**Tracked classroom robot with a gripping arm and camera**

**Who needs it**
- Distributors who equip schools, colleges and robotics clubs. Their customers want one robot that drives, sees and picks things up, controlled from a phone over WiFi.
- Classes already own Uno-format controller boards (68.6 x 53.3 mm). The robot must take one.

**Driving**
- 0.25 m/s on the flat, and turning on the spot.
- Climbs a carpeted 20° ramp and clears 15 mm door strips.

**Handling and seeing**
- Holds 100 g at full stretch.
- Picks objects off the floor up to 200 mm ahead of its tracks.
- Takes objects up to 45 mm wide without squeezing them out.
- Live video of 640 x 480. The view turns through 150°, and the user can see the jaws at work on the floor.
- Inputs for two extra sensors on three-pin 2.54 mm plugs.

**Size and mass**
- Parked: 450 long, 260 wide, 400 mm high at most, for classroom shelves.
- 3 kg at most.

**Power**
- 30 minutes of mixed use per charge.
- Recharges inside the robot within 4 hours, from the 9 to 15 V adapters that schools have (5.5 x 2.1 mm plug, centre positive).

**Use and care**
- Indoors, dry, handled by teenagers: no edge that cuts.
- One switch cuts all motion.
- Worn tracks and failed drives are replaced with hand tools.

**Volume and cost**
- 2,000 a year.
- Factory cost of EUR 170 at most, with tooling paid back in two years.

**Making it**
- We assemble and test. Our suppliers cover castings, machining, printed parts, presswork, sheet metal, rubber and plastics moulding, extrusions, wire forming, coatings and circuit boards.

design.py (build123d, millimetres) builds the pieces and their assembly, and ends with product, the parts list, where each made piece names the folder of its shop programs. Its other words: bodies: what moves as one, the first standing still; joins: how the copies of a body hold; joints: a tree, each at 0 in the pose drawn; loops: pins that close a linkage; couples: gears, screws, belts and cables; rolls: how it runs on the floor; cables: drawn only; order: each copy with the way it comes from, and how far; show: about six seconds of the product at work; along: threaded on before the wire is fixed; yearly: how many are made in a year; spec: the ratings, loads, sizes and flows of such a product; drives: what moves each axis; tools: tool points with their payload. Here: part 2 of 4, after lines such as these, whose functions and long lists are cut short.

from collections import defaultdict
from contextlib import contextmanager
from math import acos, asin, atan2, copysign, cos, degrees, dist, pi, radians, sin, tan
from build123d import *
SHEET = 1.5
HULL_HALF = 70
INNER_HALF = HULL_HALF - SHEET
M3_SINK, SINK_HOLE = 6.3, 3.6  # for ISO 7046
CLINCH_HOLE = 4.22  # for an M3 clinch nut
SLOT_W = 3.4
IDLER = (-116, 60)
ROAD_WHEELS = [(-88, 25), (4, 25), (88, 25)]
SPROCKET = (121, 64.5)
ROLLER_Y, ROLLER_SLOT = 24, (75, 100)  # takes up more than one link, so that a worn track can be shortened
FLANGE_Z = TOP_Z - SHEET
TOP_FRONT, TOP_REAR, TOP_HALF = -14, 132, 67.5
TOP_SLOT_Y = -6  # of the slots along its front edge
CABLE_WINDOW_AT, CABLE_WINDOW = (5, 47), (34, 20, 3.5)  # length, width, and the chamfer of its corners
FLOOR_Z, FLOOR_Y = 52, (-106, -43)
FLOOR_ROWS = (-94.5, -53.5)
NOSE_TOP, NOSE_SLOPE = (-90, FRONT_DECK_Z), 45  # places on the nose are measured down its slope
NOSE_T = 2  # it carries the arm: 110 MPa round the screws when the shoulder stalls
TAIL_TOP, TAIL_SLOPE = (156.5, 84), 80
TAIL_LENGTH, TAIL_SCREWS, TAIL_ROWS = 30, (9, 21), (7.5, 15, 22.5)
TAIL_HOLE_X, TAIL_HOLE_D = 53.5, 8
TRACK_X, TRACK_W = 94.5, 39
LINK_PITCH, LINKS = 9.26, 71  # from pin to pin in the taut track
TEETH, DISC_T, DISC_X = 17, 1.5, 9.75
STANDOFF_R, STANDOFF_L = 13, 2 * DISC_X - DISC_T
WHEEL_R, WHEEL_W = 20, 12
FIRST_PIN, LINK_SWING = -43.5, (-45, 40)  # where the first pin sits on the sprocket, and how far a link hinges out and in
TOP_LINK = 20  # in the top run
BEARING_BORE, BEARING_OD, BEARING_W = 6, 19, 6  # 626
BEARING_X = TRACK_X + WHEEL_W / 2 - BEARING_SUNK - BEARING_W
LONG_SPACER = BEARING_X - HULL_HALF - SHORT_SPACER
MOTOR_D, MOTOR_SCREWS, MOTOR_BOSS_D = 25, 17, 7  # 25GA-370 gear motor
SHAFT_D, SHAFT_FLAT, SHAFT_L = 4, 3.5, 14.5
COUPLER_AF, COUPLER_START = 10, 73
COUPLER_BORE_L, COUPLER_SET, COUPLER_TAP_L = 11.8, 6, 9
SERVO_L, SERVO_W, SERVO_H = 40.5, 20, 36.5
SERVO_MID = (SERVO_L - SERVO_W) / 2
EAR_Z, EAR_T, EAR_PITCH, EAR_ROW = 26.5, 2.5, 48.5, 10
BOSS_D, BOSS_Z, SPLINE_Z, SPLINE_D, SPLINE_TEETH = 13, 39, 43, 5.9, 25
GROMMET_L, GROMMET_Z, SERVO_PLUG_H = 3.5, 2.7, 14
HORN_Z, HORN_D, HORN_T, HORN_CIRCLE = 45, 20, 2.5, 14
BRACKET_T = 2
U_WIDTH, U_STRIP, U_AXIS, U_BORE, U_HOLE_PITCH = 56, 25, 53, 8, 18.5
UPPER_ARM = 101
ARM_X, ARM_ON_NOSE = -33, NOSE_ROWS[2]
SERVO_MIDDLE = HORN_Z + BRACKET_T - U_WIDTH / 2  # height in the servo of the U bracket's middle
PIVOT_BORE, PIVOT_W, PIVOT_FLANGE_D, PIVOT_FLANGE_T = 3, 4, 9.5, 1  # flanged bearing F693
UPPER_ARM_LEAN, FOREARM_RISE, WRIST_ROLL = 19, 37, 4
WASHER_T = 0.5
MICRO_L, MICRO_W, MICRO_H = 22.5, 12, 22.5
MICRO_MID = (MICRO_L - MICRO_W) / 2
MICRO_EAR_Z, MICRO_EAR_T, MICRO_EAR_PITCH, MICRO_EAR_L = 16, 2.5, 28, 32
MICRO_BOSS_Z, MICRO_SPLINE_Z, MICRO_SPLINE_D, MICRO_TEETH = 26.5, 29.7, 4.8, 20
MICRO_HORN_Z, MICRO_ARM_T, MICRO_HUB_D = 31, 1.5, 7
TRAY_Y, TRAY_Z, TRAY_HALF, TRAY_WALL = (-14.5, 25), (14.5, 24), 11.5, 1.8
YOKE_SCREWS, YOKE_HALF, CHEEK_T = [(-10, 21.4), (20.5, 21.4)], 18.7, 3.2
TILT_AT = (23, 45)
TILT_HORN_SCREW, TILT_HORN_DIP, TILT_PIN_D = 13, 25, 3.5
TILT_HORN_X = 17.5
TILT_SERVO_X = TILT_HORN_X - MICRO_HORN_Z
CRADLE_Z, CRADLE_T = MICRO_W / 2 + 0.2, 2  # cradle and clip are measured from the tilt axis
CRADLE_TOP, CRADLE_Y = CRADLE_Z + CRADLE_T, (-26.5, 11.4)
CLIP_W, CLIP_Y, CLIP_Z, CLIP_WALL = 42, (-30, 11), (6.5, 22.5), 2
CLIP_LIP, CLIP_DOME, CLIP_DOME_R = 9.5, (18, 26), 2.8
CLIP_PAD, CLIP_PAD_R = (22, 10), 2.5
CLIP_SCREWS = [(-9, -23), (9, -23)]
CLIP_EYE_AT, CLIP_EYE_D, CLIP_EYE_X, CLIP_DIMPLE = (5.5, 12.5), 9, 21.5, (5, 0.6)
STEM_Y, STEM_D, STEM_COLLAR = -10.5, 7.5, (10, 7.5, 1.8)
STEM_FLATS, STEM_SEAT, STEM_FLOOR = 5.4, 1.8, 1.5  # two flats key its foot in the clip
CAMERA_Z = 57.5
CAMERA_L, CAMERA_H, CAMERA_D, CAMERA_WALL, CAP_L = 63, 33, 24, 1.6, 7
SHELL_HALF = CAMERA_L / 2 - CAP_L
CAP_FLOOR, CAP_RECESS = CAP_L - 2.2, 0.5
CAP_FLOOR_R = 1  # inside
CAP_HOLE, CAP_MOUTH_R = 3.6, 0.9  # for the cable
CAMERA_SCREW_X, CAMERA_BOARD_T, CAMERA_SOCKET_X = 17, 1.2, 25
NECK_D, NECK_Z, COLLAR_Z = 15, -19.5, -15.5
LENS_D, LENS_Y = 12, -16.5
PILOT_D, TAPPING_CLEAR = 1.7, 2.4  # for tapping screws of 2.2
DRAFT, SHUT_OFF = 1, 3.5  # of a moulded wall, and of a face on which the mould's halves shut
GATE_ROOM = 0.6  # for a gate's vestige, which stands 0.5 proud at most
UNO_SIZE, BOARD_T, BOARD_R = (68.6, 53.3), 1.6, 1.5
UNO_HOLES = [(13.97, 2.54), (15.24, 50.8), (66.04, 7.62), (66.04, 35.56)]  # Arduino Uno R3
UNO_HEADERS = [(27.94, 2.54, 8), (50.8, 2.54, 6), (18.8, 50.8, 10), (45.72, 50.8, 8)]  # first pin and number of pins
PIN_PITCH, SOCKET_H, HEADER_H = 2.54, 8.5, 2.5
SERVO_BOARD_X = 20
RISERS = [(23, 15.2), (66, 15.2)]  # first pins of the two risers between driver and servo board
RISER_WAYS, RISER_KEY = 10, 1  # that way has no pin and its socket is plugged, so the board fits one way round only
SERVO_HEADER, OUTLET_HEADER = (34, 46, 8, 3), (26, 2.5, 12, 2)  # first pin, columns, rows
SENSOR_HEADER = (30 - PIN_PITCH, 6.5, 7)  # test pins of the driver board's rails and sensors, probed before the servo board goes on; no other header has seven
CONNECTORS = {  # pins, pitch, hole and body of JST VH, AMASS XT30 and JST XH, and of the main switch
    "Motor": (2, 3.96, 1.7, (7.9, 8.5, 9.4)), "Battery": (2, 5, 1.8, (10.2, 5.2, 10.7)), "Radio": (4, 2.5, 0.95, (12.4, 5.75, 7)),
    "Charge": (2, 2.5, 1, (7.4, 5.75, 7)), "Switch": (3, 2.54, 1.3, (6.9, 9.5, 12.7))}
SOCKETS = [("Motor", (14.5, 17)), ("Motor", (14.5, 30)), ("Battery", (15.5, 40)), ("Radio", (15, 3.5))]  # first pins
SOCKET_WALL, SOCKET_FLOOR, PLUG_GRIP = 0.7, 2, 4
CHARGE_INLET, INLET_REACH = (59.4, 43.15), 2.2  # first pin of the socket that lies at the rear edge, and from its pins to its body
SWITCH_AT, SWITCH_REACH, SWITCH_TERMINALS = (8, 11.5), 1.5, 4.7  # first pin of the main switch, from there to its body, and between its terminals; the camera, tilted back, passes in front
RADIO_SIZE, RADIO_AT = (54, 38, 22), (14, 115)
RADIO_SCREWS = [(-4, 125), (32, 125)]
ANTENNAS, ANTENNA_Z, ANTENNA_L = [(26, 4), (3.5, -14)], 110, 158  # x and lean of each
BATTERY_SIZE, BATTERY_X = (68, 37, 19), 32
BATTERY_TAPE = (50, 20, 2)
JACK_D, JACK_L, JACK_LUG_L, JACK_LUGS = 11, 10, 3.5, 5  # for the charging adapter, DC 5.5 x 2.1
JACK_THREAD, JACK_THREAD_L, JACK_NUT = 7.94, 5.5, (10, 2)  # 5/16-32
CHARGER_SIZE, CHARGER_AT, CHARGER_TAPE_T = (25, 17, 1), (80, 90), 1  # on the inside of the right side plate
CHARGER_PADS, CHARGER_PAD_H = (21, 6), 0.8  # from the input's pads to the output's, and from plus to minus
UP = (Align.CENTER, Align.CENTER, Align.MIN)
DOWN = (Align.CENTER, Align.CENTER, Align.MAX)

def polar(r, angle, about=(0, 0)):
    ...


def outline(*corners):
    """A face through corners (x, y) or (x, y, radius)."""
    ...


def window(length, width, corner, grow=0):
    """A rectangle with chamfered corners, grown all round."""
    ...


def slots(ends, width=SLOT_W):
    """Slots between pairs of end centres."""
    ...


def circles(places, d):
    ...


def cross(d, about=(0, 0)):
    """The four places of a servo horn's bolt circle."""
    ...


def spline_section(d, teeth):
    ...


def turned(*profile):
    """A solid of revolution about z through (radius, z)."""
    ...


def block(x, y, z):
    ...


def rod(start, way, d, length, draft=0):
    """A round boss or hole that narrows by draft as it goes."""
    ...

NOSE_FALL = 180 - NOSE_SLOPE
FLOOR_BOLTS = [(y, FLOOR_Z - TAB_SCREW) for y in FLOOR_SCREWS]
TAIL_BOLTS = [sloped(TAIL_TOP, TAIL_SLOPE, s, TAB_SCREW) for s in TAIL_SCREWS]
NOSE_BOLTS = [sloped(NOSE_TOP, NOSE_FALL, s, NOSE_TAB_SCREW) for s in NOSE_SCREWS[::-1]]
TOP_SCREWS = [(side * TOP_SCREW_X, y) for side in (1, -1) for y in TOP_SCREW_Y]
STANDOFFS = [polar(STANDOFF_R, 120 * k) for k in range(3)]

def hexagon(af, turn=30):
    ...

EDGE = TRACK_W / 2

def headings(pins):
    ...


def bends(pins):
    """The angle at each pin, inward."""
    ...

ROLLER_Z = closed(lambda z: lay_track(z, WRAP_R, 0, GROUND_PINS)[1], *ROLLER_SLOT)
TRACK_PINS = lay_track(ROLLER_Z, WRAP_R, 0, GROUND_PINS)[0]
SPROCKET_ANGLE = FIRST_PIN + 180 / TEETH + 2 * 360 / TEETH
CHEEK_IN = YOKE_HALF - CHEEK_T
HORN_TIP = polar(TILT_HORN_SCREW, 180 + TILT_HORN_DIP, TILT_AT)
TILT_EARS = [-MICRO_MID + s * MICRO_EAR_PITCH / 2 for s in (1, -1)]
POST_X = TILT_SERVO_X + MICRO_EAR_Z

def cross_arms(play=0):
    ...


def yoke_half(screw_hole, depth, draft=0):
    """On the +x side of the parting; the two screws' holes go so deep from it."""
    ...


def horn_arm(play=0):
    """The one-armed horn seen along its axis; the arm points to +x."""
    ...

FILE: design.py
def make_left_yoke():
    on_horn = Pos(TILT_AT) * Rot(0, 0, 180 + TILT_HORN_DIP)
    with BuildPart() as yoke:
        add(yoke_half(TAPPING_CLEAR + 0.2, TRAY_HALF, 0.6))
        with BuildSketch(Plane.YZ.offset(CHEEK_IN)):
            add(on_horn * horn_arm(1.3))
        extrude(amount=-1)
        add(rod((CHEEK_IN - 1, *HORN_TIP), (-1, 0, 0), 4.6, 4, DRAFT))
        with BuildSketch(Plane.YZ.offset(YOKE_HALF)):
            add(on_horn * horn_arm(0.05))
        extrude(amount=TILT_HORN_X - MICRO_ARM_T - YOKE_HALF, mode=Mode.SUBTRACT)
        add(rod((TILT_HORN_X, *TILT_AT), (-1, 0, 0), MICRO_HUB_D + 0.1, 3), mode=Mode.SUBTRACT)
        add(rod((TILT_HORN_X, *HORN_TIP), (-1, 0, 0), PILOT_D, 7), mode=Mode.SUBTRACT)
    return yoke.part


def make_right_yoke():
    with BuildPart() as yoke:
        add(mirror(yoke_half(PILOT_D, 7), Plane.YZ, mode=Mode.PRIVATE))
        add(rod((-CHEEK_IN, *TILT_AT), (1, 0, 0), TILT_PIN_D, 1.8))  # carries the cradle opposite the horn
    return yoke.part


def make_cradle(drilled=True):
    """The origin lies on the tilt axis."""
    right, left, lug = -CHEEK_IN + 0.2, CHEEK_IN - 1.5, TILT_SERVO_X - 0.1
    with BuildPart() as cradle:
        with BuildSketch(Plane.XY.offset(CRADLE_Z)):
            add(outline((right, CRADLE_Y[0], 3), (left, CRADLE_Y[0], 3), (left, CRADLE_Y[1], 2), (right, CRADLE_Y[1], 2)))
            add(circles(CLIP_SCREWS, TAPPING_CLEAR), mode=Mode.SUBTRACT)
        extrude(amount=CRADLE_T)
        with BuildSketch(Plane.XY.offset(CRADLE_TOP)):  # the camera's clip rests on these tabs
            with Locations((right + 1.2, -13), (left - 1.2, -13)):
                Rectangle(1.8, 14)
        extrude(amount=CLIP_Z[1] - CLIP_WALL - CRADLE_TOP, taper=0.5)
        with BuildSketch(Plane.XY.offset(CRADLE_Z)):
            with Locations(*[(POST_X - 2.5, y) for y in TILT_EARS]):
                Rectangle(5, 4.4)
        extrude(amount=-CRADLE_Z - 2.5, taper=0.5)
        with BuildSketch(Plane.XY.offset(CRADLE_Z)):
            with Locations(((right + lug) / 2, 0)):
                Rectangle(lug - right, 11)
        extrude(amount=-CRADLE_Z - 4, taper=0.5)
        chamfer(cradle.edges().group_by(Axis.Z)[0].filter_by(Axis.X), 2.5)
        if drilled:
            add(rod((right, 0, 0), (1, 0, 0), TILT_PIN_D + 0.2, 2), mode=Mode.SUBTRACT)
            for y in TILT_EARS:
                add(rod((POST_X, y, 0), (-1, 0, 0), PILOT_D, 5), mode=Mode.SUBTRACT)
    return cradle.part


def clip_body(inset=0):
    with BuildPart(mode=Mode.PRIVATE) as body:
        with BuildSketch(Plane.XY.offset(CLIP_Z[0])):
            with Locations((0, sum(CLIP_Y) / 2)):
                RectangleRounded(CLIP_W - 2 * inset, CLIP_Y[1] - CLIP_Y[0] - 2 * inset, 4.5 - inset)
        extrude(amount=CLIP_Z[1] - CLIP_Z[0] - inset, taper=1.5)
        fillet(body.edges().group_by(Axis.Z)[-1], 2.6 - inset)
        add(rod((0, STEM_Y, CLIP_Z[1] - inset), (0, 0, 1), CLIP_DOME[0] - 2 * inset, CLIP_DOME[1] - CLIP_Z[1], 8))
        fillet(body.edges().group_by(Axis.Z)[-1], CLIP_DOME_R - inset)
    return body.part


def clip_notches():
    """What is open under the clip: the side windows, the room below its lip, and the gap between its rear lobes."""
    with BuildPart(mode=Mode.PRIVATE) as notches:
        with BuildSketch(Plane.YZ):
            add(outline((CLIP_Y[0] - 3, CLIP_Z[0]), (CLIP_Y[0] - 3, CLIP_LIP), (-24, CLIP_LIP, 0.8), (-23.5, 19.5, 1.5), (-1, 19.5, 3), (1.5, CLIP_Z[0])))
        extrude(amount=CLIP_W / 2 + 2, both=True)
        with BuildSketch(Plane.XZ):
            add(outline((-18, CLIP_Z[0]), (-17.6, CLIP_LIP + 3), (17.6, CLIP_LIP + 3), (18, CLIP_Z[0])))
        extrude(amount=-CLIP_Y[1] - 2)
    return notches.part


def clip_eye():
    """The hinge eye on the rear lobe at +x."""
    (y, z), r = CLIP_EYE_AT, CLIP_EYE_D / 2
    with BuildPart(mode=Mode.PRIVATE) as eye:
        with BuildSketch(Plane.XY.offset(CLIP_Z[0])):
            with Locations((CLIP_EYE_X, y)):
                Rectangle(4, CLIP_EYE_D, align=(Align.MAX, Align.CENTER))
        extrude(amount=z + r - CLIP_Z[0], taper=DRAFT)
        fillet(eye.edges().group_by(Axis.Z)[-1].filter_by(Axis.X), r - 0.4)
    return eye.part


def clip_dimple(side, beyond=0):
    d, depth = CLIP_DIMPLE
    return rod((side * (CLIP_EYE_X - depth), *CLIP_EYE_AT), (side, 0, 0), d, depth + beyond, -3)


def stem_flats(z, length, play=0):
    """What the two flats take off the stem's foot, from z upward."""
    half = STEM_FLATS / 2 + play
    return [block(sorted((side * half, side * STEM_D)), (-STEM_D, STEM_D), (z, z + length)) for side in (1, -1)]


def make_camera_clip():
    """The origin lies on the tilt axis."""
    with BuildPart() as clip:
        add(clip_body())
        with BuildPart():  # thumb pad
            with BuildSketch(Plane.XY.offset(CLIP_LIP)):
                with Locations((0, CLIP_Y[0] + 0.6)):
                    Rectangle(CLIP_PAD[0], 2.6)
            pad = extrude(amount=CLIP_PAD[1], taper=2)
            fillet(pad.edges().group_by(Axis.Z)[-1].filter_by(Axis.Y), CLIP_PAD_R)
        add(clip_eye())
        add(mirror(clip_eye(), Plane.YZ, mode=Mode.PRIVATE))
        for side in (1, -1):
            add(clip_dimple(side), mode=Mode.SUBTRACT)
        add(clip_body(CLIP_WALL), mode=Mode.SUBTRACT)
        add(clip_notches(), mode=Mode.SUBTRACT)
        for point in CLIP_SCREWS:
            add(rod((*point, CLIP_Z[1] - CLIP_WALL), (0, 0, -1), 4.8, CLIP_Z[1] - CLIP_WALL - CRADLE_TOP, 0.5))
            add(rod((*point, CRADLE_TOP), (0, 0, 1), PILOT_D, 8), mode=Mode.SUBTRACT)
        add(rod((0, STEM_Y, CLIP_DOME[1] - CLIP_WALL), (0, 0, -1), STEM_D + 2.5, STEM_SEAT + STEM_FLOOR - CLIP_WALL, 5))
        with Locations((0, STEM_Y, CLIP_DOME[1] - STEM_SEAT)):
            add(rod((0, 0, 0), (0, 0, 1), STEM_D - 0.2, STEM_SEAT).cut(*stem_flats(0, STEM_SEAT, 0.03)), mode=Mode.SUBTRACT)
            add(rod((0, 0, 0), (0, 0, -1), TAPPING_CLEAR, STEM_FLOOR), mode=Mode.SUBTRACT)
    return clip.part


STEM_L = CAMERA_Z + COLLAR_Z - CLIP_DOME[1] + STEM_SEAT


def make_camera_stem():
    """The collar's underside lies at z = 0. It is keyed in the clip and has no ball joint, so that the view keeps to the pan angle."""
    with BuildPart() as stem:
        add(rod((0, 0, 0), (0, 0, -1), STEM_D, STEM_L, 0.5))
        with BuildSketch():
            Rectangle(STEM_COLLAR[0], STEM_COLLAR[1] + 0.2)
        extrude(amount=STEM_COLLAR[2])
        add(rod((0, 0, STEM_COLLAR[2]), (0, 0, -1), 3.5, 7, DRAFT), mode=Mode.SUBTRACT)
        add(stem_flats(-STEM_L, STEM_SEAT + 0.2), mode=Mode.SUBTRACT)
        add(rod((0, 0, -STEM_L), (0, 0, 1), PILOT_D, 8.8), mode=Mode.SUBTRACT)
    return stem.part


def oval(inset=0):
    """The camera's section, four arcs: depth along x, height along y."""
    crown = 9.5
    rise, spare = CAMERA_H / 2 - crown, CAMERA_D / 2 - crown
    shift = (rise ** 2 - spare ** 2) / (2 * spare)
    x, y = polar(crown - inset, degrees(atan2(rise, shift)), (0, rise))
    with BuildSketch(mode=Mode.PRIVATE) as face:
        with BuildLine():
            for s in (1, -1):
                ThreePointArc((s * x, -s * y), (s * (CAMERA_D / 2 - inset), 0), (s * x, s * y))
                ThreePointArc((s * x, s * y), (0, s * (CAMERA_H / 2 - inset)), (-s * x, s * y))
        make_face()
    return face.sketch


def barrel(inset, half):
    return extrude(Plane.YZ * oval(inset), half, both=True, mode=Mode.PRIVATE)


def stem_seat():
    """It holds the collar by its long sides. The collar's ends stand free, for one of them carries the gate's vestige."""
    with BuildPart(mode=Mode.PRIVATE) as seat:
        with BuildSketch(Plane.XZ):
            with Locations((0, COLLAR_Z + STEM_COLLAR[2] / 2)):
                Rectangle(STEM_COLLAR[0] + 2 * GATE_ROOM, STEM_COLLAR[2] + 0.08)
        extrude(amount=STEM_COLLAR[1] / 2 + 0.15, taper=0.5)
        add(rod((0, 0, COLLAR_Z + 0.5), (0, 0, -1), STEM_D + 0.02, 5.5))
    return seat.part


def camera_shell(hole_d):
    """The half on -y, with two bosses that end at the camera's board."""
    with BuildPart(mode=Mode.PRIVATE) as shell:
        add(barrel(0, SHELL_HALF))
        add(turned((0, NECK_Z), (NECK_D / 2 - 0.5, NECK_Z + 0.4, 1), (NECK_D / 2, COLLAR_Z + 1), (0, COLLAR_Z + 2)))
        add(barrel(CAMERA_WALL, SHELL_HALF), mode=Mode.SUBTRACT)
        with BuildSketch(Plane.XZ):  # the pad that holds the stem's collar
            with Locations((0, COLLAR_Z)):
                Rectangle(NECK_D - 1, 6.4)
        add(extrude(amount=CAMERA_D / 2, taper=-DRAFT, mode=Mode.PRIVATE) & barrel(CAMERA_WALL / 2, SHELL_HALF))
        with BuildSketch(Plane.XZ):
            Rectangle(2 * SHELL_HALF, 2 * CAMERA_H)
        extrude(amount=CAMERA_D, taper=0.5, mode=Mode.INTERSECT)
        add(stem_seat(), mode=Mode.SUBTRACT)
        for s in (1, -1):
            start = 1 - CAMERA_D / 2
            add(rod((s * CAMERA_SCREW_X, start, 0), (0, 1, 0), hole_d + 3, -start - CAMERA_BOARD_T / 2, 0.5))
    return shell.part


def make_camera_front_shell():
    with BuildPart() as shell:
        add(camera_shell(PILOT_D))
        add(rod((0, 0, 0), (0, -1, 0), LENS_D + 1, CAMERA_D), mode=Mode.SUBTRACT)
        add(rod((21.5, 0, 6.5), (0, -1, 0), 1.4, CAMERA_D), mode=Mode.SUBTRACT)  # microphone
        for s in (1, -1):
            add(rod((s * CAMERA_SCREW_X, 0, 0), (0, -1, 0), PILOT_D, 8.5), mode=Mode.SUBTRACT)
    return shell.part


CAMERA_SEAT = 3


def make_camera_rear_shell():
    """Drawn on -y like the front shell, and turned round in the camera."""
    with BuildPart() as shell:
        add(camera_shell(4.6))
        for s in (1, -1):
            add(rod((s * CAMERA_SCREW_X, -CAMERA_D / 2, 0), (0, 1, 0), 4.8, CAMERA_D / 2 - CAMERA_SEAT, 0.5), mode=Mode.SUBTRACT)
            add(rod((s * CAMERA_SCREW_X, 0, 0), (0, -1, 0), TAPPING_CLEAR, CAMERA_SEAT), mode=Mode.SUBTRACT)
    return shell.part


def oval_loft(*stations):
    """Through (z, inset) of the camera's section."""
    return loft([Pos(0, 0, z) * oval(inset) for z, inset in stations], ruled=True, mode=Mode.PRIVATE)


def make_camera_end_cap():
    """Its seam lies at z = 0."""
    spigot = CAMERA_WALL + 0.05
    with BuildPart() as cap:
        add(oval_loft((0, 0), (CAP_L, 0.4)))
        fillet(cap.edges().group_by(Axis.Z)[-1], 1.5)
        extrude(oval(spigot), -2.5)
        add(oval_loft((-2.5, spigot + 1.1), (CAP_FLOOR, spigot + 1.3)), mode=Mode.SUBTRACT)
        fillet(cap.faces().filter_by(Plane.XY).sort_by_distance((0, 0, CAP_FLOOR))[0].edges(), CAP_FLOOR_R)
        extrude(Pos(0, 0, CAP_L) * oval(3), -CAP_RECESS, mode=Mode.SUBTRACT)
    return cap.part


def make_camera_cable_cap():
    """The cap on the right. The cable leaves through it parallel to the tilt axis, so that tilting never turns it toward the boards."""
    with BuildPart() as cap:
        add(make_camera_end_cap())
        add(rod((0, 0, 0), (0, 0, 1), CAP_HOLE, CAP_L), mode=Mode.SUBTRACT)
        fillet(cap.edges().sort_by_distance((0, 0, CAP_L))[0], CAP_MOUTH_R)
    return cap.part


BEZEL_T, BEZEL_BACK, BEZEL_BORE, LED_AT = 1.2, 1.5, 19, (12.5, -9)
BEZEL_CREASE, BEZEL_STEP = 13, 0.4  # below this height its face stands proud of the band over the top
BEZEL_TOP, GLUE_GAP = CAMERA_H / 2 + BEZEL_T - 0.1, 0.03


def make_camera_bezel():
    with BuildPart() as bezel:
        with BuildSketch(Plane.XZ.offset(BEZEL_BACK)):
            add(outline((-10, 19), (-10.5, 11, 6), (-16.5, 1, 10), (-13, -10.5, 5), (-6, -14, 5), (9, -14, 4), (17.5, -13, 3.5), (15.5, 2, 10), (10.5, 11, 6), (10, 19)))
        extrude(amount=CAMERA_D / 2, taper=DRAFT)
        add(barrel(-BEZEL_T - BEZEL_STEP, SHELL_HALF), mode=Mode.INTERSECT)
        add(block((-SHELL_HALF, SHELL_HALF), (-CAMERA_D, 0), (BEZEL_CREASE, CAMERA_H)) - barrel(-BEZEL_T, SHELL_HALF), mode=Mode.SUBTRACT)
        add(rod((0, -8, 0), (0, -1, 0), 26, 7.5, 18))
        add(rod((LED_AT[0], -8, LED_AT[1]), (0, -1, 0), 6.5, 5.2, 5))
        add(barrel(-GLUE_GAP, SHELL_HALF), mode=Mode.SUBTRACT)
        add(rod((0, -16, 0), (0, 1, 0), BEZEL_BORE + 0.2, 9, DRAFT), mode=Mode.SUBTRACT)
        add(rod((LED_AT[0], -13.2, LED_AT[1]), (0, 1, 0), 3.2, 1), mode=Mode.SUBTRACT)
    return bezel.part


FOCUS_RING_D, FOCUS_RING_L = 18.2, 4.6


def make_focus_ring():
    """Its back lies at z = 0."""
    outer, bore = FOCUS_RING_D / 2, LENS_D / 2 + GLUE_GAP
    return turned((bore + 0.3, 0), (outer, 0), (outer - 0.08, FOCUS_RING_L, 0.8), (bore + 0.7, FOCUS_RING_L), (bore, FOCUS_RING_L - 1), (bore, 0.3))


# ---------------------------------------------------------------- boards
def pin_grid(x, y, columns, rows=1):
    return [(x + c * PIN_PITCH, y + r * PIN_PITCH) for c in range(columns) for r in range(rows)]


STACK_PINS = [p for header in UNO_HEADERS for p in pin_grid(*header)]
RISER_PINS = [p for x, y in RISERS for p in pin_grid(x, y, 1, RISER_WAYS)]


def bare_board(start, holes, sockets=()):
    with BuildPart(mode=Mode.PRIVATE) as board:
        with BuildSketch():
            add(outline(*[(*corner, BOARD_R) for corner in ((start, 0), (UNO_SIZE[0], 0), UNO_SIZE, (start, UNO_SIZE[1]))]))
            add(circles(holes, 1), mode=Mode.SUBTRACT)
            for kind, (x, y) in sockets:
                count, pitch, hole, _ = CONNECTORS[kind]
                add(circles([(x, y + k * pitch) for k in range(count)], hole), mode=Mode.SUBTRACT)
        extrude(amount=BOARD_T)
    return board.part


def make_driver_board():
    return bare_board(0, STACK_PINS + RISER_PINS + pin_grid(*SENSOR_HEADER), [*SOCKETS, ("Charge", CHARGE_INLET), ("Switch", SWITCH_AT)])


def make_servo_board():
    return bare_board(SERVO_BOARD_X, RISER_PINS + pin_grid(*SERVO_HEADER) + pin_grid(*OUTLET_HEADER))


# ---------------------------------------------------------------- bought parts
PAN_HEADS = {2: (4, 1.6), 2.2: (4.2, 1.83), 2.5: (5, 2.1), 2.9: (5.6, 2.4), 3: (5.6, 2.4), 4: (8, 3.1), 6: (12, 4.6)}
NUTS = {2.5: (5, 2), 3: (5.5, 2.4), 6: (10, 5.2)}


def recess(d, top):
    with BuildPart(mode=Mode.PRIVATE) as part:
        with BuildSketch(Plane.XY.offset(top)):
            Rectangle(d, d / 4)
            Rectangle(d / 4, d)
        extrude(amount=-d * 0.35)
    return part.part


def make_pan_screw(d, length, point=0.12):
    """ISO 7045; with a long point, a tapping screw."""
    across, high = PAN_HEADS[d]
    tip = d * min(point, 0.4)
    with BuildPart() as screw:
        add(turned((0, high), (across * 0.3, high), (across / 2, high * 0.45, high * 0.4), (across / 2, 0), (d / 2, 0), (d / 2, d * point - length), (d / 2 - tip, -length), (0, -length)))
        add(recess(d, high), mode=Mode.SUBTRACT)
    return screw.part


def make_tapping_screw(d, length):
    return make_pan_screw(d, length, 0.8)


def make_countersunk_screw(length):
    """ISO 7046, M3."""
    with BuildPart() as screw:
        add(turned((0, 0), (2.75, 0), (2.75, 2.75 - M3_SINK / 2), (1.5, 1.5 - M3_SINK / 2), (1.5, 0.36 - length), (1.14, -length), (0, -length)))
        add(recess(3, 0), mode=Mode.SUBTRACT)
    return screw.part


def make_button_screw(length):
    """ISO 7380, M3."""
    with BuildPart() as screw:
        add(turned((0, 1.65), (1.15, 1.65), (2.6, 0.66), (2.85, 0.25), (2.85, 0), (1.5, 0), (1.5, 0.36 - length), (1.14, -length), (0, -length)))
        extrude(Pos(0, 0, 1.65) * hexagon(2), -1.1, mode=Mode.SUBTRACT)
    return screw.part


def make_set_screw():
    with BuildPart() as screw:
        add(turned((0, 0), (1.5, 0), (1.5, -3.64), (1.14, -4), (0, -4)))
        extrude(hexagon(1.5), -1.5, mode=Mode.SUBTRACT)
    return screw.part


def make_nut(d, collar=0):
    af, high = NUTS[d]
    with BuildPart() as nut:
        extrude(hexagon(af), high)
        add(turned((0, 0), (af / 2 - 0.05, 0), (af * 0.6, af * 0.07), (af * 0.6, high - af * 0.07), (af / 2 - 0.05, high), (0, high)), mode=Mode.INTERSECT)
        if collar:
            add(turned((0, high), (af * 0.47, high), (af * 0.4, high + collar), (0, high + collar)))
        add(rod((0, 0, 0), (0, 0, 1), d, high + collar), mode=Mode.SUBTRACT)
    return nut.part


def make_ring(bore, outside, length):
    return turned((bore / 2, 0), (outside / 2, 0), (outside / 2, length), (bore / 2, length))


def make_wheel_bearing_outer_ring():
    """With its shields."""
    return turned(
        (5.15, 0.4), (8, 0.4), (8, 0), (BEARING_OD / 2, 0, 0.3), (BEARING_OD / 2, BEARING_W, 0.3), (8, BEARING_W), (8, BEARING_W - 0.4), (5.15, BEARING_W - 0.4))


def make_pivot_bearing_outer_ring():
    """The flange bears at z = 0."""
    return turned((2.55, PIVOT_FLANGE_T - 0.2), (3.3, PIVOT_FLANGE_T - 0.2), (3.3, PIVOT_FLANGE_T), (PIVOT_FLANGE_D / 2, PIVOT_FLANGE_T), (PIVOT_FLANGE_D / 2, 0), (U_BORE / 2, 0),
                  (U_BORE / 2, PIVOT_FLANGE_T - PIVOT_W, 0.2), (2.55, PIVOT_FLANGE_T - PIVOT_W))


def make_hex_standoff(af, length):
    with BuildPart() as standoff:
        extrude(hexagon(af), length)
        add(rod((0, 0, 0), (0, 0, 1), 3, length), mode=Mode.SUBTRACT)
    return standoff.part


MOTOR_GEARBOX, MOTOR_L, MOTOR_TABS, MOTOR_TAB_L = 21, 52, 18, 4


def make_gear_motor():
    """The mounting face lies at z = 0."""
    with BuildPart() as motor:
        add(turned((SHAFT_D / 2 + 0.02, 2.5), (MOTOR_BOSS_D / 2, 2.5), (MOTOR_BOSS_D / 2, 0), (MOTOR_D / 2, 0, 0.4), (MOTOR_D / 2, -MOTOR_GEARBOX), (12.2, -MOTOR_GEARBOX),
                   (12.2, -MOTOR_L, 1), (3.2, -MOTOR_L), (3.2, -MOTOR_L - 2), (0, -MOTOR_L - 2), (0, -6), (SHAFT_D / 2 + 0.02, -6)))
        for side in (1, -1):
            add(rod((side * MOTOR_SCREWS / 2, 0, 0), (0, 0, -1), 3, 6), mode=Mode.SUBTRACT)
            add(block((side * MOTOR_TABS / 2 - 0.25, side * MOTOR_TABS / 2 + 0.25), (-1, 1), (-MOTOR_L - MOTOR_TAB_L, -MOTOR_L)))
    return motor.part


def make_gear_motor_shaft():
    with BuildPart() as shaft:
        add(turned((0, -5.9), (SHAFT_D / 2, -5.9), (SHAFT_D / 2, SHAFT_L - 0.3), (SHAFT_D / 2 - 0.3, SHAFT_L), (0, SHAFT_L)))
        add(block((SHAFT_FLAT - SHAFT_D / 2, 3), (-3, 3), (SHAFT_L - 8, SHAFT_L)), mode=Mode.SUBTRACT)
    return shaft.part


def make_clinch_nut():
    return turned((1.5, -0.9), (CLINCH_HOLE / 2, -0.9), (CLINCH_HOLE / 2, 0), (3.175, 0), (3.175, 1.5), (1.5, 1.5))


def make_servo():
    """The case with motor, four spur stages, potentiometer and control board inside."""
    near, far = -SERVO_W / 2, SERVO_L - SERVO_W / 2
    with BuildPart() as case:
        with BuildSketch():
            with Locations((SERVO_MID, 0)):
                RectangleRounded(SERVO_L, SERVO_W, 1)
        extrude(amount=SERVO_H)
        with BuildSketch(Plane.XZ):  # the gear cover falls at both ends
            add(outline((far, SERVO_H - 3), (far, SERVO_H), (far - 4, SERVO_H)))
            add(outline((near, SERVO_H - 3), (near, SERVO_H), (near + 3, SERVO_H)))
        extrude(amount=SERVO_W, both=True, mode=Mode.SUBTRACT)
        for z in (4.5, EAR_Z - 3):  # seams of the three case parts
            with BuildSketch(Plane.XY.offset(z)):
                with Locations((SERVO_MID, 0)):
                    Rectangle(SERVO_L + 1, SERVO_W + 1)
                    RectangleRounded(SERVO_L - 0.5, SERVO_W - 0.5, 0.75, mode=Mode.SUBTRACT)
            extrude(amount=0.3, mode=Mode.SUBTRACT)
        with BuildSketch(Plane.XY.offset(EAR_Z)):
            with Locations((SERVO_MID, 0)):
                RectangleRounded(54.5, 18.5, 2)
                with GridLocations(EAR_PITCH, EAR_ROW, 2, 2):
                    Circle(2, mode=Mode.SUBTRACT)
        extrude(amount=EAR_T)
        with BuildSketch(Plane.XZ):  # ribs on the ears
            add(outline((near - 6, EAR_Z + EAR_T), (near, EAR_Z + EAR_T + 2), (far, EAR_Z + EAR_T + 2), (far + 6, EAR_Z + EAR_T)))
        extrude(amount=0.7, both=True)
        with BuildSketch(Plane.XY.offset(SERVO_H - 3)):
            Circle(9.5)
            add(slots([((0, 0), (11, 0))], 11))
        extrude(amount=4.2)
        add(rod((0, 0, SERVO_H), (0, 0, 1), BOSS_D, BOSS_Z - SERVO_H))
        add(block((near - GROMMET_L, near), (-3.3, 3.3), (GROMMET_Z - 1.7, GROMMET_Z + 1.7)))  # grommet of the lead
        add(rod((0, 0, BOSS_Z), (0, 0, -1), 6.04, 6), mode=Mode.SUBTRACT)
        for x, y in ((x, y) for x in (near + 2.5, far - 2.5) for y in (near + 2.5, -near - 2.5)):  # the four case screws in their wells
            add(rod((x, y, 0), (0, 0, 1), 3.8, 1.4), mode=Mode.SUBTRACT)
            add(rod((x, y, 1.4), (0, 0, -1), 3.2, 1.2, 10))
            add(Pos(x, y, 0) * Rot(180, 0, 0) * recess(2, -0.2), mode=Mode.SUBTRACT)
        with BuildSketch(Plane.XY.offset(SERVO_H)):  # recess for the label
            with Locations((far - 9, 0)):
                RectangleRounded(8, SERVO_W - 4, 0.8)
        extrude(amount=-0.3, mode=Mode.SUBTRACT)
    return case.part


def output_shaft(d, teeth, boss, tip, thread):
    with BuildPart(mode=Mode.PRIVATE) as shaft:
        add(rod((0, 0, boss), (0, 0, -1), d + 0.1, 5.95))
        extrude(Pos(0, 0, boss) * spline_section(d, teeth), tip - boss)
        add(rod((0, 0, tip), (0, 0, -1), thread, 6), mode=Mode.SUBTRACT)
    return shaft.part


def make_servo_output():
    return output_shaft(SPLINE_D, SPLINE_TEETH, BOSS_Z, SPLINE_Z, 3)


def make_disc_horn():
    with BuildPart() as horn:
        add(turned((1.6, BOSS_Z + 0.5), (4.4, BOSS_Z + 0.5), (4.4, HORN_Z - HORN_T), (HORN_D / 2, HORN_Z - HORN_T), (HORN_D / 2, HORN_Z, 0.4), (1.6, HORN_Z)))
        extrude(Pos(0, 0, BOSS_Z) * spline_section(SPLINE_D, SPLINE_TEETH), SPLINE_Z - BOSS_Z, mode=Mode.SUBTRACT)
        extrude(Pos(0, 0, HORN_Z) * circles(cross(HORN_CIRCLE), 3), -HORN_T, mode=Mode.SUBTRACT)
    return horn.part


def make_micro_servo():
    with BuildPart() as case:
        with BuildSketch():
            with Locations((MICRO_MID, 0)):
                RectangleRounded(MICRO_L, MICRO_W, 0.6)
        extrude(amount=MICRO_H)
        with BuildSketch(Plane.XY.offset(4)):  # seam of the bottom cover
            with Locations((MICRO_MID, 0)):
                Rectangle(MICRO_L + 1, MICRO_W + 1)
                RectangleRounded(MICRO_L - 0.4, MICRO_W - 0.4, 0.4, mode=Mode.SUBTRACT)
        extrude(amount=0.3, mode=Mode.SUBTRACT)
        with BuildSketch(Plane.XY.offset(MICRO_EAR_Z)):
            with Locations((MICRO_MID, 0)):
                RectangleRounded(MICRO_EAR_L, MICRO_W, 1.5)
                with GridLocations(MICRO_EAR_PITCH, 0, 2, 1):
                    Circle(1.15, mode=Mode.SUBTRACT)
        extrude(amount=MICRO_EAR_T)
        with BuildSketch(Plane.XY.offset(MICRO_H)):
            Circle(5.8)
            add(circles([(6.3, 0)], 5.5))
        extrude(amount=MICRO_BOSS_Z - MICRO_H)
        add(rod((0, 0, MICRO_BOSS_Z), (0, 0, -1), MICRO_SPLINE_D + 0.14, 6), mode=Mode.SUBTRACT)
        with Locations((MICRO_MID, 0, 0)), GridLocations(MICRO_L - 3.4, MICRO_W - 3.4, 2, 2):  # the four case screws in their wells
            add(make_ring(1.8, 2.3, 0.8), mode=Mode.SUBTRACT)
            add(Rot(180, 0, 0) * recess(1.2, 0), mode=Mode.SUBTRACT)
    return case.part


def make_micro_servo_output():
    return output_shaft(MICRO_SPLINE_D, MICRO_TEETH, MICRO_BOSS_Z, MICRO_SPLINE_Z, 2)


def micro_horn(arms):
    with BuildPart(mode=Mode.PRIVATE) as horn:
        extrude(Pos(0, 0, MICRO_HORN_Z) * arms, -MICRO_ARM_T)
        add(rod((0, 0, MICRO_HORN_Z), (0, 0, -1), MICRO_HUB_D, MICRO_HORN_Z - MICRO_BOSS_Z - 0.3))
        extrude(Pos(0, 0, MICRO_BOSS_Z) * spline_section(MICRO_SPLINE_D, MICRO_TEETH), MICRO_SPLINE_Z - MICRO_BOSS_Z, mode=Mode.SUBTRACT)
        add(rod((0, 0, MICRO_HORN_Z), (0, 0, -1), 2.2, 2), mode=Mode.SUBTRACT)
    return horn.part


def make_cross_horn():
    return micro_horn(cross_arms())


def make_arm_horn():
    return micro_horn(horn_arm() - circles([(TILT_HORN_SCREW, 0)], 2.3) - circles([(5.5, 0), (7.5, 0), (9.5, 0)], 1))

def make_camera_module():
    """Board, sensor, microphone, lens holder and M12 lens. Tilted down, the wide lens sees to 48 degrees under the horizon: the gripper on the floor."""
    with BuildPart() as module:
        with BuildSketch(Plane.XZ):
            RectangleRounded(42, 22, 2)
            add(circles([(s * CAMERA_SCREW_X, 0) for s in (1, -1)], TAPPING_CLEAR), mode=Mode.SUBTRACT)
        extrude(amount=CAMERA_BOARD_T / 2, both=True)
        add(block((-7.5, 7.5), (-5, 0), (-7.5, 7.5)))
        add(rod((0, -5, 0), (0, -1, 0), LENS_D, -LENS_Y - 5))
        add(rod((0, LENS_Y, 0), (0, 1, 0), 9, 1.5, 60), mode=Mode.SUBTRACT)
        add(rod((18, 0, 7), (0, -1, 0), 4, 3))
        add(block((-4, 4), (0, 1.8), (-4, 4)))
        add(block((-CAMERA_SOCKET_X, -21), (-1.8, 1.8), (-3.5, 3.5)))  # the cable's socket, on the board's edge
    return module.part


PIN, CONTACT = 0.64, 0.6  # a header's square pin, and the sprung contact that takes it


def pins(points, z, size=PIN):
    return [block((x - size / 2, x + size / 2), (y - size / 2, y + size / 2), z) for x, y in points]


def strip(points, z):
    """The plastic body round a grid of pins."""
    (x0, y0), (x1, y1), half = points[0], points[-1], PIN_PITCH / 2 - 0.02
    return block((x0 - half, x1 + half), (y0 - half, y1 + half), z)


def make_pin_header(columns, rows=1, high=HEADER_H, key=None):
    """It stands on the board at z = 0, its tails below. key: a way that has no pin."""
    grid = pin_grid(0, 0, columns, rows)
    with BuildPart() as header:
        add(strip(grid, (0, high)))
        add(pins([point for k, point in enumerate(grid) if k != key], (-3, high + 6)))
    return header.part


def make_pin_socket():
    grid = pin_grid(0, 0, RISER_WAYS)
    with BuildPart() as socket:
        add(strip(grid, (0, SOCKET_H)))
        add(pins(grid, (-3, 0)))
        add(pins(grid[:RISER_KEY] + grid[RISER_KEY + 1:], (SOCKET_H - 6.5, SOCKET_H), CONTACT), mode=Mode.SUBTRACT)
    return socket.part


def make_servo_plug():
    grid = pin_grid(0, 0, 1, 3)
    with BuildPart() as plug:
        add(strip(grid, (0, SERVO_PLUG_H)))
        add(pins(grid, (0, 6.5), CONTACT), mode=Mode.SUBTRACT)
    return plug.part


def connector(kind, inset):
    """The keyed section of a socket or plug, and the places of its pins."""
    count, pitch, _, (length, width, _) = CONNECTORS[kind]
    x, y = length / 2 - inset, width / 2 - inset
    key = 1.6 - 0.6 * inset
    section = outline((-x, -y), (x, -y), (x, y - key), (x - key, y), (key - x, y), (-x, y - key))
    return Pos((count - 1) * pitch / 2, 0) * section, [(k * pitch, 0) for k in range(count)]


def make_socket(kind):
    """It stands on the board at z = 0."""
    _, _, hole, (_, _, high) = CONNECTORS[kind]
    room, places = connector(kind, SOCKET_WALL)
    with BuildPart() as socket:
        extrude(connector(kind, 0)[0], high)
        extrude(Pos(0, 0, SOCKET_FLOOR) * room, high, mode=Mode.SUBTRACT)
        extrude(Pos(0, 0, -3) * circles(places, hole - 0.2), high + 2)
    return socket.part


def make_charge_inlet():
    """A socket that lies on its -y side, with its pins bent down into the board."""
    _, _, hole, (_, width, high) = CONNECTORS["Charge"]
    (room, places), pin = connector("Charge", SOCKET_WALL), hole - 0.2
    with BuildPart() as socket:
        extrude(connector("Charge", 0)[0], high)
        extrude(Pos(0, 0, SOCKET_FLOOR) * room, high, mode=Mode.SUBTRACT)
        extrude(Pos(0, 0, -INLET_REACH) * circles(places, pin), INLET_REACH + high - 1)
        for x, _ in places:
            add(block((x - pin / 2 - 0.1, x + pin / 2 + 0.1), (-0.5, 0.5), (-INLET_REACH - 0.5, -INLET_REACH + 0.5)))
            add(rod((x, 0, -INLET_REACH), (0, -1, 0), pin, width / 2 + 3))
    return socket.part


def make_main_switch():
    """A toggle that stands on the board at z = 0, with its first pin at the origin. Its lever points to -y: up is on, down is off."""
    count, pitch, _, (width, length, high) = CONNECTORS["Switch"]
    back, face = -SWITCH_REACH, -SWITCH_REACH - length
    with BuildPart() as switch:
        add(block((-width / 2, width / 2), (face, back), (0, high)))
        add(rod((0, face, high / 2), (0, -1, 0), 6.35, 8))
        add(rod((0, face - 7, high / 2), (0, *polar(1, 168)), 3, 11))
        for k in range(count):  # terminals, bent down into the board
            y, z = k * pitch, high / 2 + (k - 1) * SWITCH_TERMINALS
            add(block((-0.4, 0.4), (back, y + 0.4), (z - 0.4, z + 0.4)))
            add(block((-0.4, 0.4), (y - 0.4, y + 0.4), (-2.5, z + 0.4)))
    return switch.part


def make_plug(kind):
    """As it sits in its socket."""
    _, _, hole, (_, _, high) = CONNECTORS[kind]
    section, places = connector(kind, SOCKET_WALL)
    with BuildPart() as plug:
        extrude(Pos(0, 0, SOCKET_FLOOR) * section, high + PLUG_GRIP - SOCKET_FLOOR)
        extrude(circles(places, hole - 0.2), high - 0.5, mode=Mode.SUBTRACT)
    return plug.part


USB_SHELL, USB_PLUG_L = (12, 4.5, 9), 24  # USB type A


def make_usb_plug():
    """Its shoulder lies at z = 0."""
    with BuildPart() as plug:
        Box(*USB_SHELL, align=DOWN)
        with BuildSketch():
            RectangleRounded(15.5, 7.5, 2)
        extrude(amount=USB_PLUG_L - 7)
        add(rod((0, 0, USB_PLUG_L - 7), (0, 0, 1), 6, 7, 6))
    return plug.part


def make_controller():
    top = BOARD_T + SOCKET_H
    with BuildPart() as uno:
        with BuildSketch():
            add(outline((0, 0), (66, 0), (66, 2.5), (UNO_SIZE[0], 5), (UNO_SIZE[0], 38), (66, 40.5), (66, 51.8), (64.5, UNO_SIZE[1]), (0, UNO_SIZE[1])))
            add(circles(UNO_HOLES, 3.2), mode=Mode.SUBTRACT)
        extrude(amount=BOARD_T)
        for header in UNO_HEADERS:
            add(strip(pin_grid(*header), (BOARD_T, top)))
        add(pins(STACK_PINS, (top - 6.5, top), CONTACT), mode=Mode.SUBTRACT)
        add(block((-6.3, 9.9), (32.1, 44.1), (BOARD_T, BOARD_T + 10.9)))  # USB-B socket
        add(block((-6.3, 2), (33.9, 42.3), (BOARD_T + 1.6, BOARD_T + 9.4)), mode=Mode.SUBTRACT)
        add(block((-1.8, 10.8), (3.2, 12.2), (BOARD_T, BOARD_T + 10.9)))  # barrel jack
        add(rod((-1.8, 7.7, BOARD_T + 6.5), (1, 0, 0), 6.3, 9), mode=Mode.SUBTRACT)
        add(block((28.5, 62.5), (12, 21.5), (BOARD_T, BOARD_T + 7)))  # ATmega328P in its socket
        for x in (18, 24.5):
            add(rod((x, 9.5, BOARD_T), (0, 0, 1), 6.3, 5.5))
    return uno.part


SMA_D, SMA_L = 6.35, 7  # RP-SMA, 1/4-36
RADIO_ORIGIN = (*RADIO_AT, FLANGE_Z)
RADIO_HOLES = [(x - RADIO_AT[0], y - RADIO_AT[1]) for x, y in RADIO_SCREWS]
RADIO_JACKS = [(x - RADIO_AT[0], RADIO_SIZE[1] / 2, ANTENNA_Z - FLANGE_Z) for x, _ in ANTENNAS]
RADIO_USB = Plane.XZ.location * Pos(-13, -12, RADIO_SIZE[1] / 2)
RADIO_SUPPLY = Plane.XZ.location * Pos(7, -12, RADIO_SIZE[1] / 2 - CONNECTORS["Radio"][3][2])


def make_radio():
    """A router module in its case, which hangs under z = 0."""
    with BuildPart() as radio:
        with BuildSketch():
            RectangleRounded(*RADIO_SIZE[:2], 3)
        extrude(amount=-RADIO_SIZE[2])
        extrude(circles(RADIO_HOLES, 3), -6, mode=Mode.SUBTRACT)
        for point in RADIO_JACKS:
            add(rod(point, (0, 1, 0), SMA_D, SMA_L))
        add(RADIO_USB * Box(*USB_SHELL, align=DOWN, mode=Mode.PRIVATE), mode=Mode.SUBTRACT)
        extrude(RADIO_SUPPLY * Pos(0, 0, SOCKET_FLOOR) * connector("Radio", SOCKET_WALL)[0], 10, mode=Mode.SUBTRACT)
    return radio.part


ANTENNA_REACH = 14


def make_antenna():
    """The whip stands along z, and the nut points to -y."""
    with BuildPart() as antenna:
        with BuildSketch(Plane.XZ):
            with BuildLine():
                Polyline((0, ANTENNA_L), (0, -5), (4, -5), (6.5, 2), (6.7, 16), (6.5, 66))
                Spline((6.5, 66), (5.6, 92), (3.6, 114), (2.8, 134), tangents=((0, 1), (0, 1)))
                Polyline((2.8, 134), (2.8, 148), (2.5, 148.5), (3, 149.5), (3, ANTENNA_L - 3))
                RadiusArc((3, ANTENNA_L - 3), (0, ANTENNA_L), -3)
            make_face()
        revolve(axis=Axis.Z)
        add(rod((0, 0, 0), (0, -1, 0), 9.5, ANTENNA_REACH - 1))
        add(rod((0, 1 - ANTENNA_REACH, 0), (0, 1, 0), SMA_D, SMA_L - 1), mode=Mode.SUBTRACT)
    return antenna.part


def make_battery():
    with BuildPart() as battery:
        Box(*BATTERY_SIZE, align=UP)
        fillet(battery.edges().filter_by(Axis.X), 8)
    return battery.part


def make_charge_socket():
    """It bears on the inside of the tail plate at z = 0."""
    with BuildPart() as jack:
        add(turned((0, -JACK_L), (JACK_D / 2, -JACK_L, 0.5), (JACK_D / 2, 0), (JACK_THREAD / 2, 0), (JACK_THREAD / 2, JACK_THREAD_L), (2.85, JACK_THREAD_L), (2.85, -4), (1, -4), (1, 4), (0, 4)))
        for side in (1, -1):
            add(block((-1, 1), (side * JACK_LUGS / 2 - 0.25, side * JACK_LUGS / 2 + 0.25), (-JACK_L - JACK_LUG_L, -JACK_L)))
    return jack.part


def make_socket_nut():
    with BuildPart() as nut:
        extrude(hexagon(JACK_NUT[0]), JACK_NUT[1])
        add(rod((0, 0, 0), (0, 0, 1), JACK_THREAD, JACK_NUT[1]), mode=Mode.SUBTRACT)
    return nut.part


def make_charger():
    """Its input is at the +x end."""
    with BuildPart() as charger:
        Box(*CHARGER_SIZE, align=UP)
        top = Plane.XY.offset(CHARGER_SIZE[2])
        for place, size in (((-4, 2.5), (7, 7, 3.2)), ((3.5, 3.5), (4, 4, 0.9)), ((5, -4.5), (4.4, 2.6, 2.2)), ((-3, -4.5), (4.4, 2.6, 2.2))):  # coil, chip and two diodes
            with Locations(top * Pos(place)):
                Box(*size, align=UP)
        with Locations(top), GridLocations(*CHARGER_PADS, 2, 2):
            Cylinder(1.4, CHARGER_PAD_H, align=UP)
    return charger.part


def make_charger_tape():
    with BuildPart() as tape:
        Box(*CHARGER_SIZE[:2], CHARGER_TAPE_T, align=DOWN)
    return tape.part


def make_battery_tape():
    with BuildPart() as tape:
        Box(*BATTERY_TAPE, align=DOWN)
    return tape.part


def make_grommet():
    """It lines the top deck's cable window."""
    with BuildPart() as grommet:
        for grow, low, high in ((0, -SHEET, 0), (0.6, 0, 1), (0.6, -SHEET - 1, -SHEET)):
            with BuildSketch(Plane.XY.offset(low)):
                add(window(*CABLE_WINDOW, grow))
                add(window(*CABLE_WINDOW, -1.2), mode=Mode.SUBTRACT)
            extrude(amount=high - low)
    return grommet.part


TIE_ROOM = 4.2  # for one lead
TIED = {"wrist": (-2.1, 14.6), "elbow": (-5.7, 12.5), "grip": (-4.1, -4.2)}  # where each lead lies in the tie


def make_cable_tie():
    """Round a leg of the U bracket, whose inner face lies at x = 0, and the leads outside it and at its rear edge."""
    half, out, rear = U_STRIP / 2, -BRACKET_T - TIE_ROOM, U_STRIP / 2 + TIE_ROOM
    loop = outline((0, -half), (0, rear, 2), (1.5 - TIE_ROOM, rear, 2), (out - 1.7, half + 1.3, 2), (out, -TIE_ROOM - 0.5, 2), (-BRACKET_T, -half))
    with BuildPart() as tie:
        with BuildSketch():
            add(loop)
            offset(amount=1)
            add(loop, mode=Mode.SUBTRACT)
        extrude(amount=1.25, both=True)
        add(block((-4, 0), (rear + 0.3, rear + 4.3), (-2, 2)))
    return tie.part


BUNDLE_D, BUNDLE_X = 10, -43


def make_bundle_tie():
    """Round the leads, which run along z, and through the top deck's front slot on +x. Its tail is left on."""
    r = BUNDLE_D / 2
    slot = r + TOP_SLOT_Y - SLOT_W / 2 - TOP_FRONT
    with BuildPart() as tie:
        with BuildSketch():
            for t, mode in ((1, Mode.ADD), (0, Mode.SUBTRACT)):
                Circle(r + t, mode=mode)
                add(outline(polar(r + t, 68), (slot + t, SHEET / 2 + 0.7 * t), (slot + t, -SHEET / 2 - 0.7 * t), polar(r + t, -68)), mode=mode)
        extrude(amount=1.25, both=True)
        add(block((-r - 4.3, -r - 0.3), (-2, 2), (-2, 2)))
        add(block((-r - 3.5, -r - 2.5), (-1.25, 1.25), (2, 32)))
    return tie.part


# ---------------------------------------------------------------- assembly, in the order in which it is built
# Screws without a lock nut take medium threadlocker where they clamp metal only, and a cyanoacrylate locker made for plastics where they
# pass a plastic part, which the other would crack. The pan foot's are drawn to 0.15 N m, for the ABS.
# Each axle's lock nut is run down, its own running torque is read (0.5 to 3 N m), and it is drawn 1.2 N m beyond that: 1000 N, or 15 MPa in the nylon spacers.
# It is drawn again after the test run, when they have settled. A spacer then lies flat up to 1.8 N m; relaxed to half, it lies flat up to 0.9 and tips at 2.3.
# The track puts 0.5 N m on the idler's axle at rated torque, and 1.24 for the second that the controller lets a jammed track stall.
places, bodies, joins, joints, order = defaultdict(list), {"hull": []}, [], [], []
benches = [order]


def at(origin, z, x=None):
    return Location(Plane(origin, x_dir=x, z_dir=z))


def axis_of(place, local=(0, 0, 1)):
    return (place * Pos(local)).position - place.position


def numbers(vector):
    return [round(v, 4) for v in vector]


def copy_of(piece, place, body):
    places[piece].append(place)
    name = f"{piece}-{len(places[piece])}"
    bodies.setdefault(body, []).append(name)
    return name


def step(names, way, travel=15, then=None, **how):
    """They come from that way; with then, they first move by that much to reach its line."""
    move = {"path": [numbers(way * travel), numbers(then)]} if then else {"from": numbers(way), "travel": travel}
    benches[-1].append({"put": names, **(how or move)} if benches[-1] else {"put": names})


def fit(piece, place, body="hull", way=None, travel=15, **how):
    """One copy, which comes along its own z unless a way is given."""
    name = copy_of(piece, place, body)
    step([name], way or axis_of(place), travel, **how)
    return name


def fit_unit(fixed, moving, way, travel=15):
    """The two parts of a bought unit, each as (piece, place, body)."""
    names = [copy_of(*fixed), copy_of(*moving)]
    step(names, way, travel)
    return names


@contextmanager
def built_aside(name, way, travel, then=None):
    benches.append([])
    yield
    steps = benches.pop()
    benches[-1].append({"group": name, "steps": steps})
    step(["@" + name], way, travel, then)


FLIP = Rot(180, 0, 0)


def screw_in(screw, place, body="hull"):
    return fit(screw, place, body, travel=float(screw.rpartition("x")[2]) + 4)


def bolt(screw, place, grip, nut="Nut M3", body="hull", turn=0, then=None):
    """A screw whose head bears at place, and its nut behind the grip."""
    screw_in(screw, place, body)
    fit(nut, place * Pos(0, 0, -grip) * FLIP * Rot(0, 0, turn), body, travel=float(screw.rpartition("x")[2]) - grip + 0.3, then=then)


def hinge(name, on, moves, place, limits=None):
    joints.append({"name": name, "type": "hinge", "on": on, "moves": moves, "at": numbers(place.position), "axis": numbers(axis_of(place)), **({"range": limits} if limits else {})})


SIDES = {"left": 1, "right": -1}
X, Y, Z = Vector(1, 0, 0), Vector(0, 1, 0), Vector(0, 0, 1)


def outward(side, x, point, turn=0):
    """A place on that side whose z points away from the hull."""
    return at((side * x, *point), X * side, (0, *polar(1, turn)))


def on_slope(top, slope):
    down = Vector(0, *polar(1, -slope))
    x = X if slope < 90 else -X
    return at((0, *top), x.cross(down), x)


NOSE, TAIL = on_slope(NOSE_TOP, NOSE_FALL), on_slope(TAIL_TOP, TAIL_SLOPE)
motors, wheels, cranks, loops = {}, {}, [], []


def bolt_plate(screws, then=None, t=SHEET):
    for side in SIDES.values():
        for point in screws:
            bolt("Screw M3x8", outward(side, HULL_HALF, point), SHEET + t, then=then and then - X * side * 12)


def fit_bracket(name, place, way, fixed, moving):
    """A U bracket. The pivot bearing is pressed into its right leg first."""
    seat = at((place * Pos(0, 0, U_AXIS)).position - X * U_WIDTH / 2, -X)
    with built_aside(name, way, 15):
        bracket = fit("U bracket", place, fixed)
        _, ring = fit_unit(("Pivot bearing inner ring", seat * Pos(0, 0, PIVOT_FLANGE_T - PIVOT_W), moving), ("Pivot bearing outer ring", seat, fixed), axis_of(seat), 6)
    joins.append([ring, bracket, "press"])
    return bracket


def build_hull():
    fit("Tail plate", TAIL)
    for name, side in SIDES.items():
        fit(f"{name.capitalize()} side plate", Pos(side * HULL_HALF, 0, 0), way=X * side)
    for x, y in TOP_SCREWS:  # hardened clinch nuts, for the stainless sheet
        plate = "Left side plate-1" if x > 0 else "Right side plate-1"
        joins.append([fit("Clinch nut M3", Pos(x, y, FLANGE_Z - SHEET) * FLIP), plate, "press"])
    bolt_plate(TAIL_BOLTS)
    with built_aside("nose", axis_of(NOSE), 20):
        fit("Nose plate", NOSE)
        fit_bracket("base bracket", BASE_BRACKET, axis_of(BASE_BRACKET), "hull", "upper arm")
        for point in cross(HORN_CIRCLE)[::2]:
            screw_in("Screw M3x10", BASE_BRACKET * Pos(*point, BRACKET_T))
            fit("Washer M3", BASE_BRACKET * Pos(*point, -NOSE_T) * FLIP)
            fit("Lock nut M3", BASE_BRACKET * Pos(*point, -NOSE_T - WASHER_T) * FLIP)
    bolt_plate(NOSE_BOLTS, then=Vector(0, 25, -5), t=NOSE_T)


BATTERY = Pos(BATTERY_X, sum(FLOOR_ROWS) / 2, FLOOR_Z + BATTERY_TAPE[2])
JACK = TAIL * Pos(-TAIL_HOLE_X, TAIL_ROWS[1], -SHEET)
CHARGER = at((CHARGER_TAPE_T - INNER_HALF, *CHARGER_AT), X, Y)


def build_battery_bay():
    """The floor goes in after the front deck, whose nuts are reached from below."""
    fit("Floor plate", Pos(0, 0, FLOOR_Z), way=-Z, travel=40)
    bolt_plate(FLOOR_BOLTS)
    tape = fit("Battery tape", BATTERY, travel=3, then=Y * 75)
    battery = fit("Battery", BATTERY, travel=1, then=Y * 75)
    joins.extend([[tape, "Floor plate-1", "glue"], [tape, battery, "glue"]])  # the tape's two halves are one piece; the battery peels off and slides out to the rear
    fit("Charge socket", JACK, way=-axis_of(JACK), travel=8)
    fit("Socket nut", JACK * Pos(0, 0, SHEET), travel=6)
    tape = fit("Charger tape", CHARGER)
    joins.extend([[tape, "Right side plate-1", "glue"], [tape, fit("Charger", CHARGER), "glue"]])


def build_running_gear(name, side):
    face, drive = outward(side, INNER_HALF, SPROCKET, 90), f"{name} sprocket"
    hub = lambda x: outward(side, x, SPROCKET, SPROCKET_ANGLE)
    motors[f"{name} track"] = fit_unit(("Gear motor", face, "hull"), ("Gear motor shaft", hub(INNER_HALF), drive), X * -side, 16)
    for x in (1, -1):
        fit("Screw M3x6", face * Pos(x * MOTOR_SCREWS / 2, 0, SHEET))
    inner, outer = TRACK_X - STANDOFF_L / 2, TRACK_X + STANDOFF_L / 2
    with built_aside(f"{name} sprocket set", X * side, 20):
        fit("Coupler", hub(COUPLER_START) * Rot(0, 0, -90), drive)
        fit("Outer sprocket disc", hub(outer + DISC_T), drive)
        fit("Screw M4x8", hub(outer + DISC_T), drive)
        for point in STANDOFFS:
            fit("Brass standoff", hub(inner) * Pos(point), drive, X * -side)
            fit("Screw M3x8", hub(outer + DISC_T) * Pos(point), drive)
        fit("Inner sprocket disc", hub(inner - DISC_T) * FLIP, drive)
        for point in STANDOFFS:
            fit("Screw M3x8", hub(inner - DISC_T) * Pos(point) * FLIP, drive)
    fit("Set screw", hub(COUPLER_START + COUPLER_SET) * Pos(SHAFT_FLAT - SHAFT_D / 2 + 4, 0, 0) * Rot(0, 90, 0), drive, travel=5)
    hinge(f"{name} track", "hull", drive, at((side * TRACK_X, *SPROCKET), X))
    front = TRACK_X + WHEEL_W / 2
    for label, point in zip(("idler", "front wheel", "middle wheel", "rear wheel", "top roller"), (IDLER, *ROAD_WHEELS, (ROLLER_Y, ROLLER_Z))):
        wheel, seat = f"{name} {label}", outward(side, BEARING_X, point)
        with built_aside(f"{wheel} set", X * side, 12):
            wheels[wheel] = fit("Wheel", outward(side, front, point), wheel)
            _, ring = fit_unit(("Wheel bearing inner ring", seat, "hull"), ("Wheel bearing outer ring", seat, wheel), X * side, 8)
            fit("Screw M6x40", outward(side, BEARING_X + BEARING_W, point), travel=41)
            fit("Short spacer", outward(side, HULL_HALF + LONG_SPACER, point), way=X * -side, travel=35)
            fit("Long spacer", outward(side, HULL_HALF, point), way=X * -side, travel=28)
        fit("Lock nut M6", outward(side, INNER_HALF, point) * FLIP, travel=10)
        joins.extend([ring, wheels[wheel], how] for how in ("press", "snap"))
        hinge(wheel, "hull", wheel, at((side * TRACK_X, *point), X))


def build_track(name, side):
    """Each link grips one pin and hinges on the next."""
    chain = [f"{name} sprocket", *[f"{name} link {k}" for k in range(1, LINKS)]]
    seats = [Pos(side * TRACK_X, *point) * Rot(heading, 0, 0) for point, heading in zip(TRACK_PINS, headings(TRACK_PINS))]
    links = [copy_of("Track link", place, body) for place, body in zip(seats, chain)]
    pins = [copy_of("Track pin", outward(side, TRACK_X + EDGE, point), body) for body, point in zip(chain, TRACK_PINS)]
    for link, seat in zip(links, seats):
        step([link], -axis_of(seat), 10)
    step(pins[:TOP_LINK] + pins[TOP_LINK + 1:], X * side, TRACK_W)
    step([pins[TOP_LINK]], X * side, TRACK_W)
    joins.extend([pin, link, "press"] for pin, link in zip(pins, links))
    for k, (point, bend) in enumerate(zip(TRACK_PINS, bends(TRACK_PINS))):
        centre, pair = Vector(side * TRACK_X, *point), [chain[k - 1], chain[k]]
        if k == TOP_LINK:
            loops.append({"between": pair, "at": numbers(centre), "axis": numbers(X)})
        else:
            swing = LINK_SWING if k else (LINK_SWING[0], 360 / TEETH + 0.5)  # the last link lands on the sprocket
            bodies_on, way = (pair, X) if 0 < k < TOP_LINK else (pair[::-1], -X)
            hinge(f"{name} pin {k}", *bodies_on, at(centre, way), [round(limit - bend, 1) for limit in swing])
            joints[-1]["limp"] = True


BASE_BRACKET = NOSE * Pos(-ARM_X, ARM_ON_NOSE, 0)
SHOULDER_AT = (BASE_BRACKET * Pos(0, 0, U_AXIS)).position
UPPER = Vector(0, *polar(1, 90 - UPPER_ARM_LEAN))
FORE = Vector(0, *polar(1, 180 - FOREARM_RISE))
ELBOW_AT = SHOULDER_AT + UPPER * UPPER_ARM
UPPER_BRACKET = at(ELBOW_AT - UPPER * U_AXIS, UPPER, X)
SHOULDER = at(SHOULDER_AT - X * SERVO_MIDDLE, X, UPPER)
ELBOW = at(ELBOW_AT - X * SERVO_MIDDLE, X, FORE)
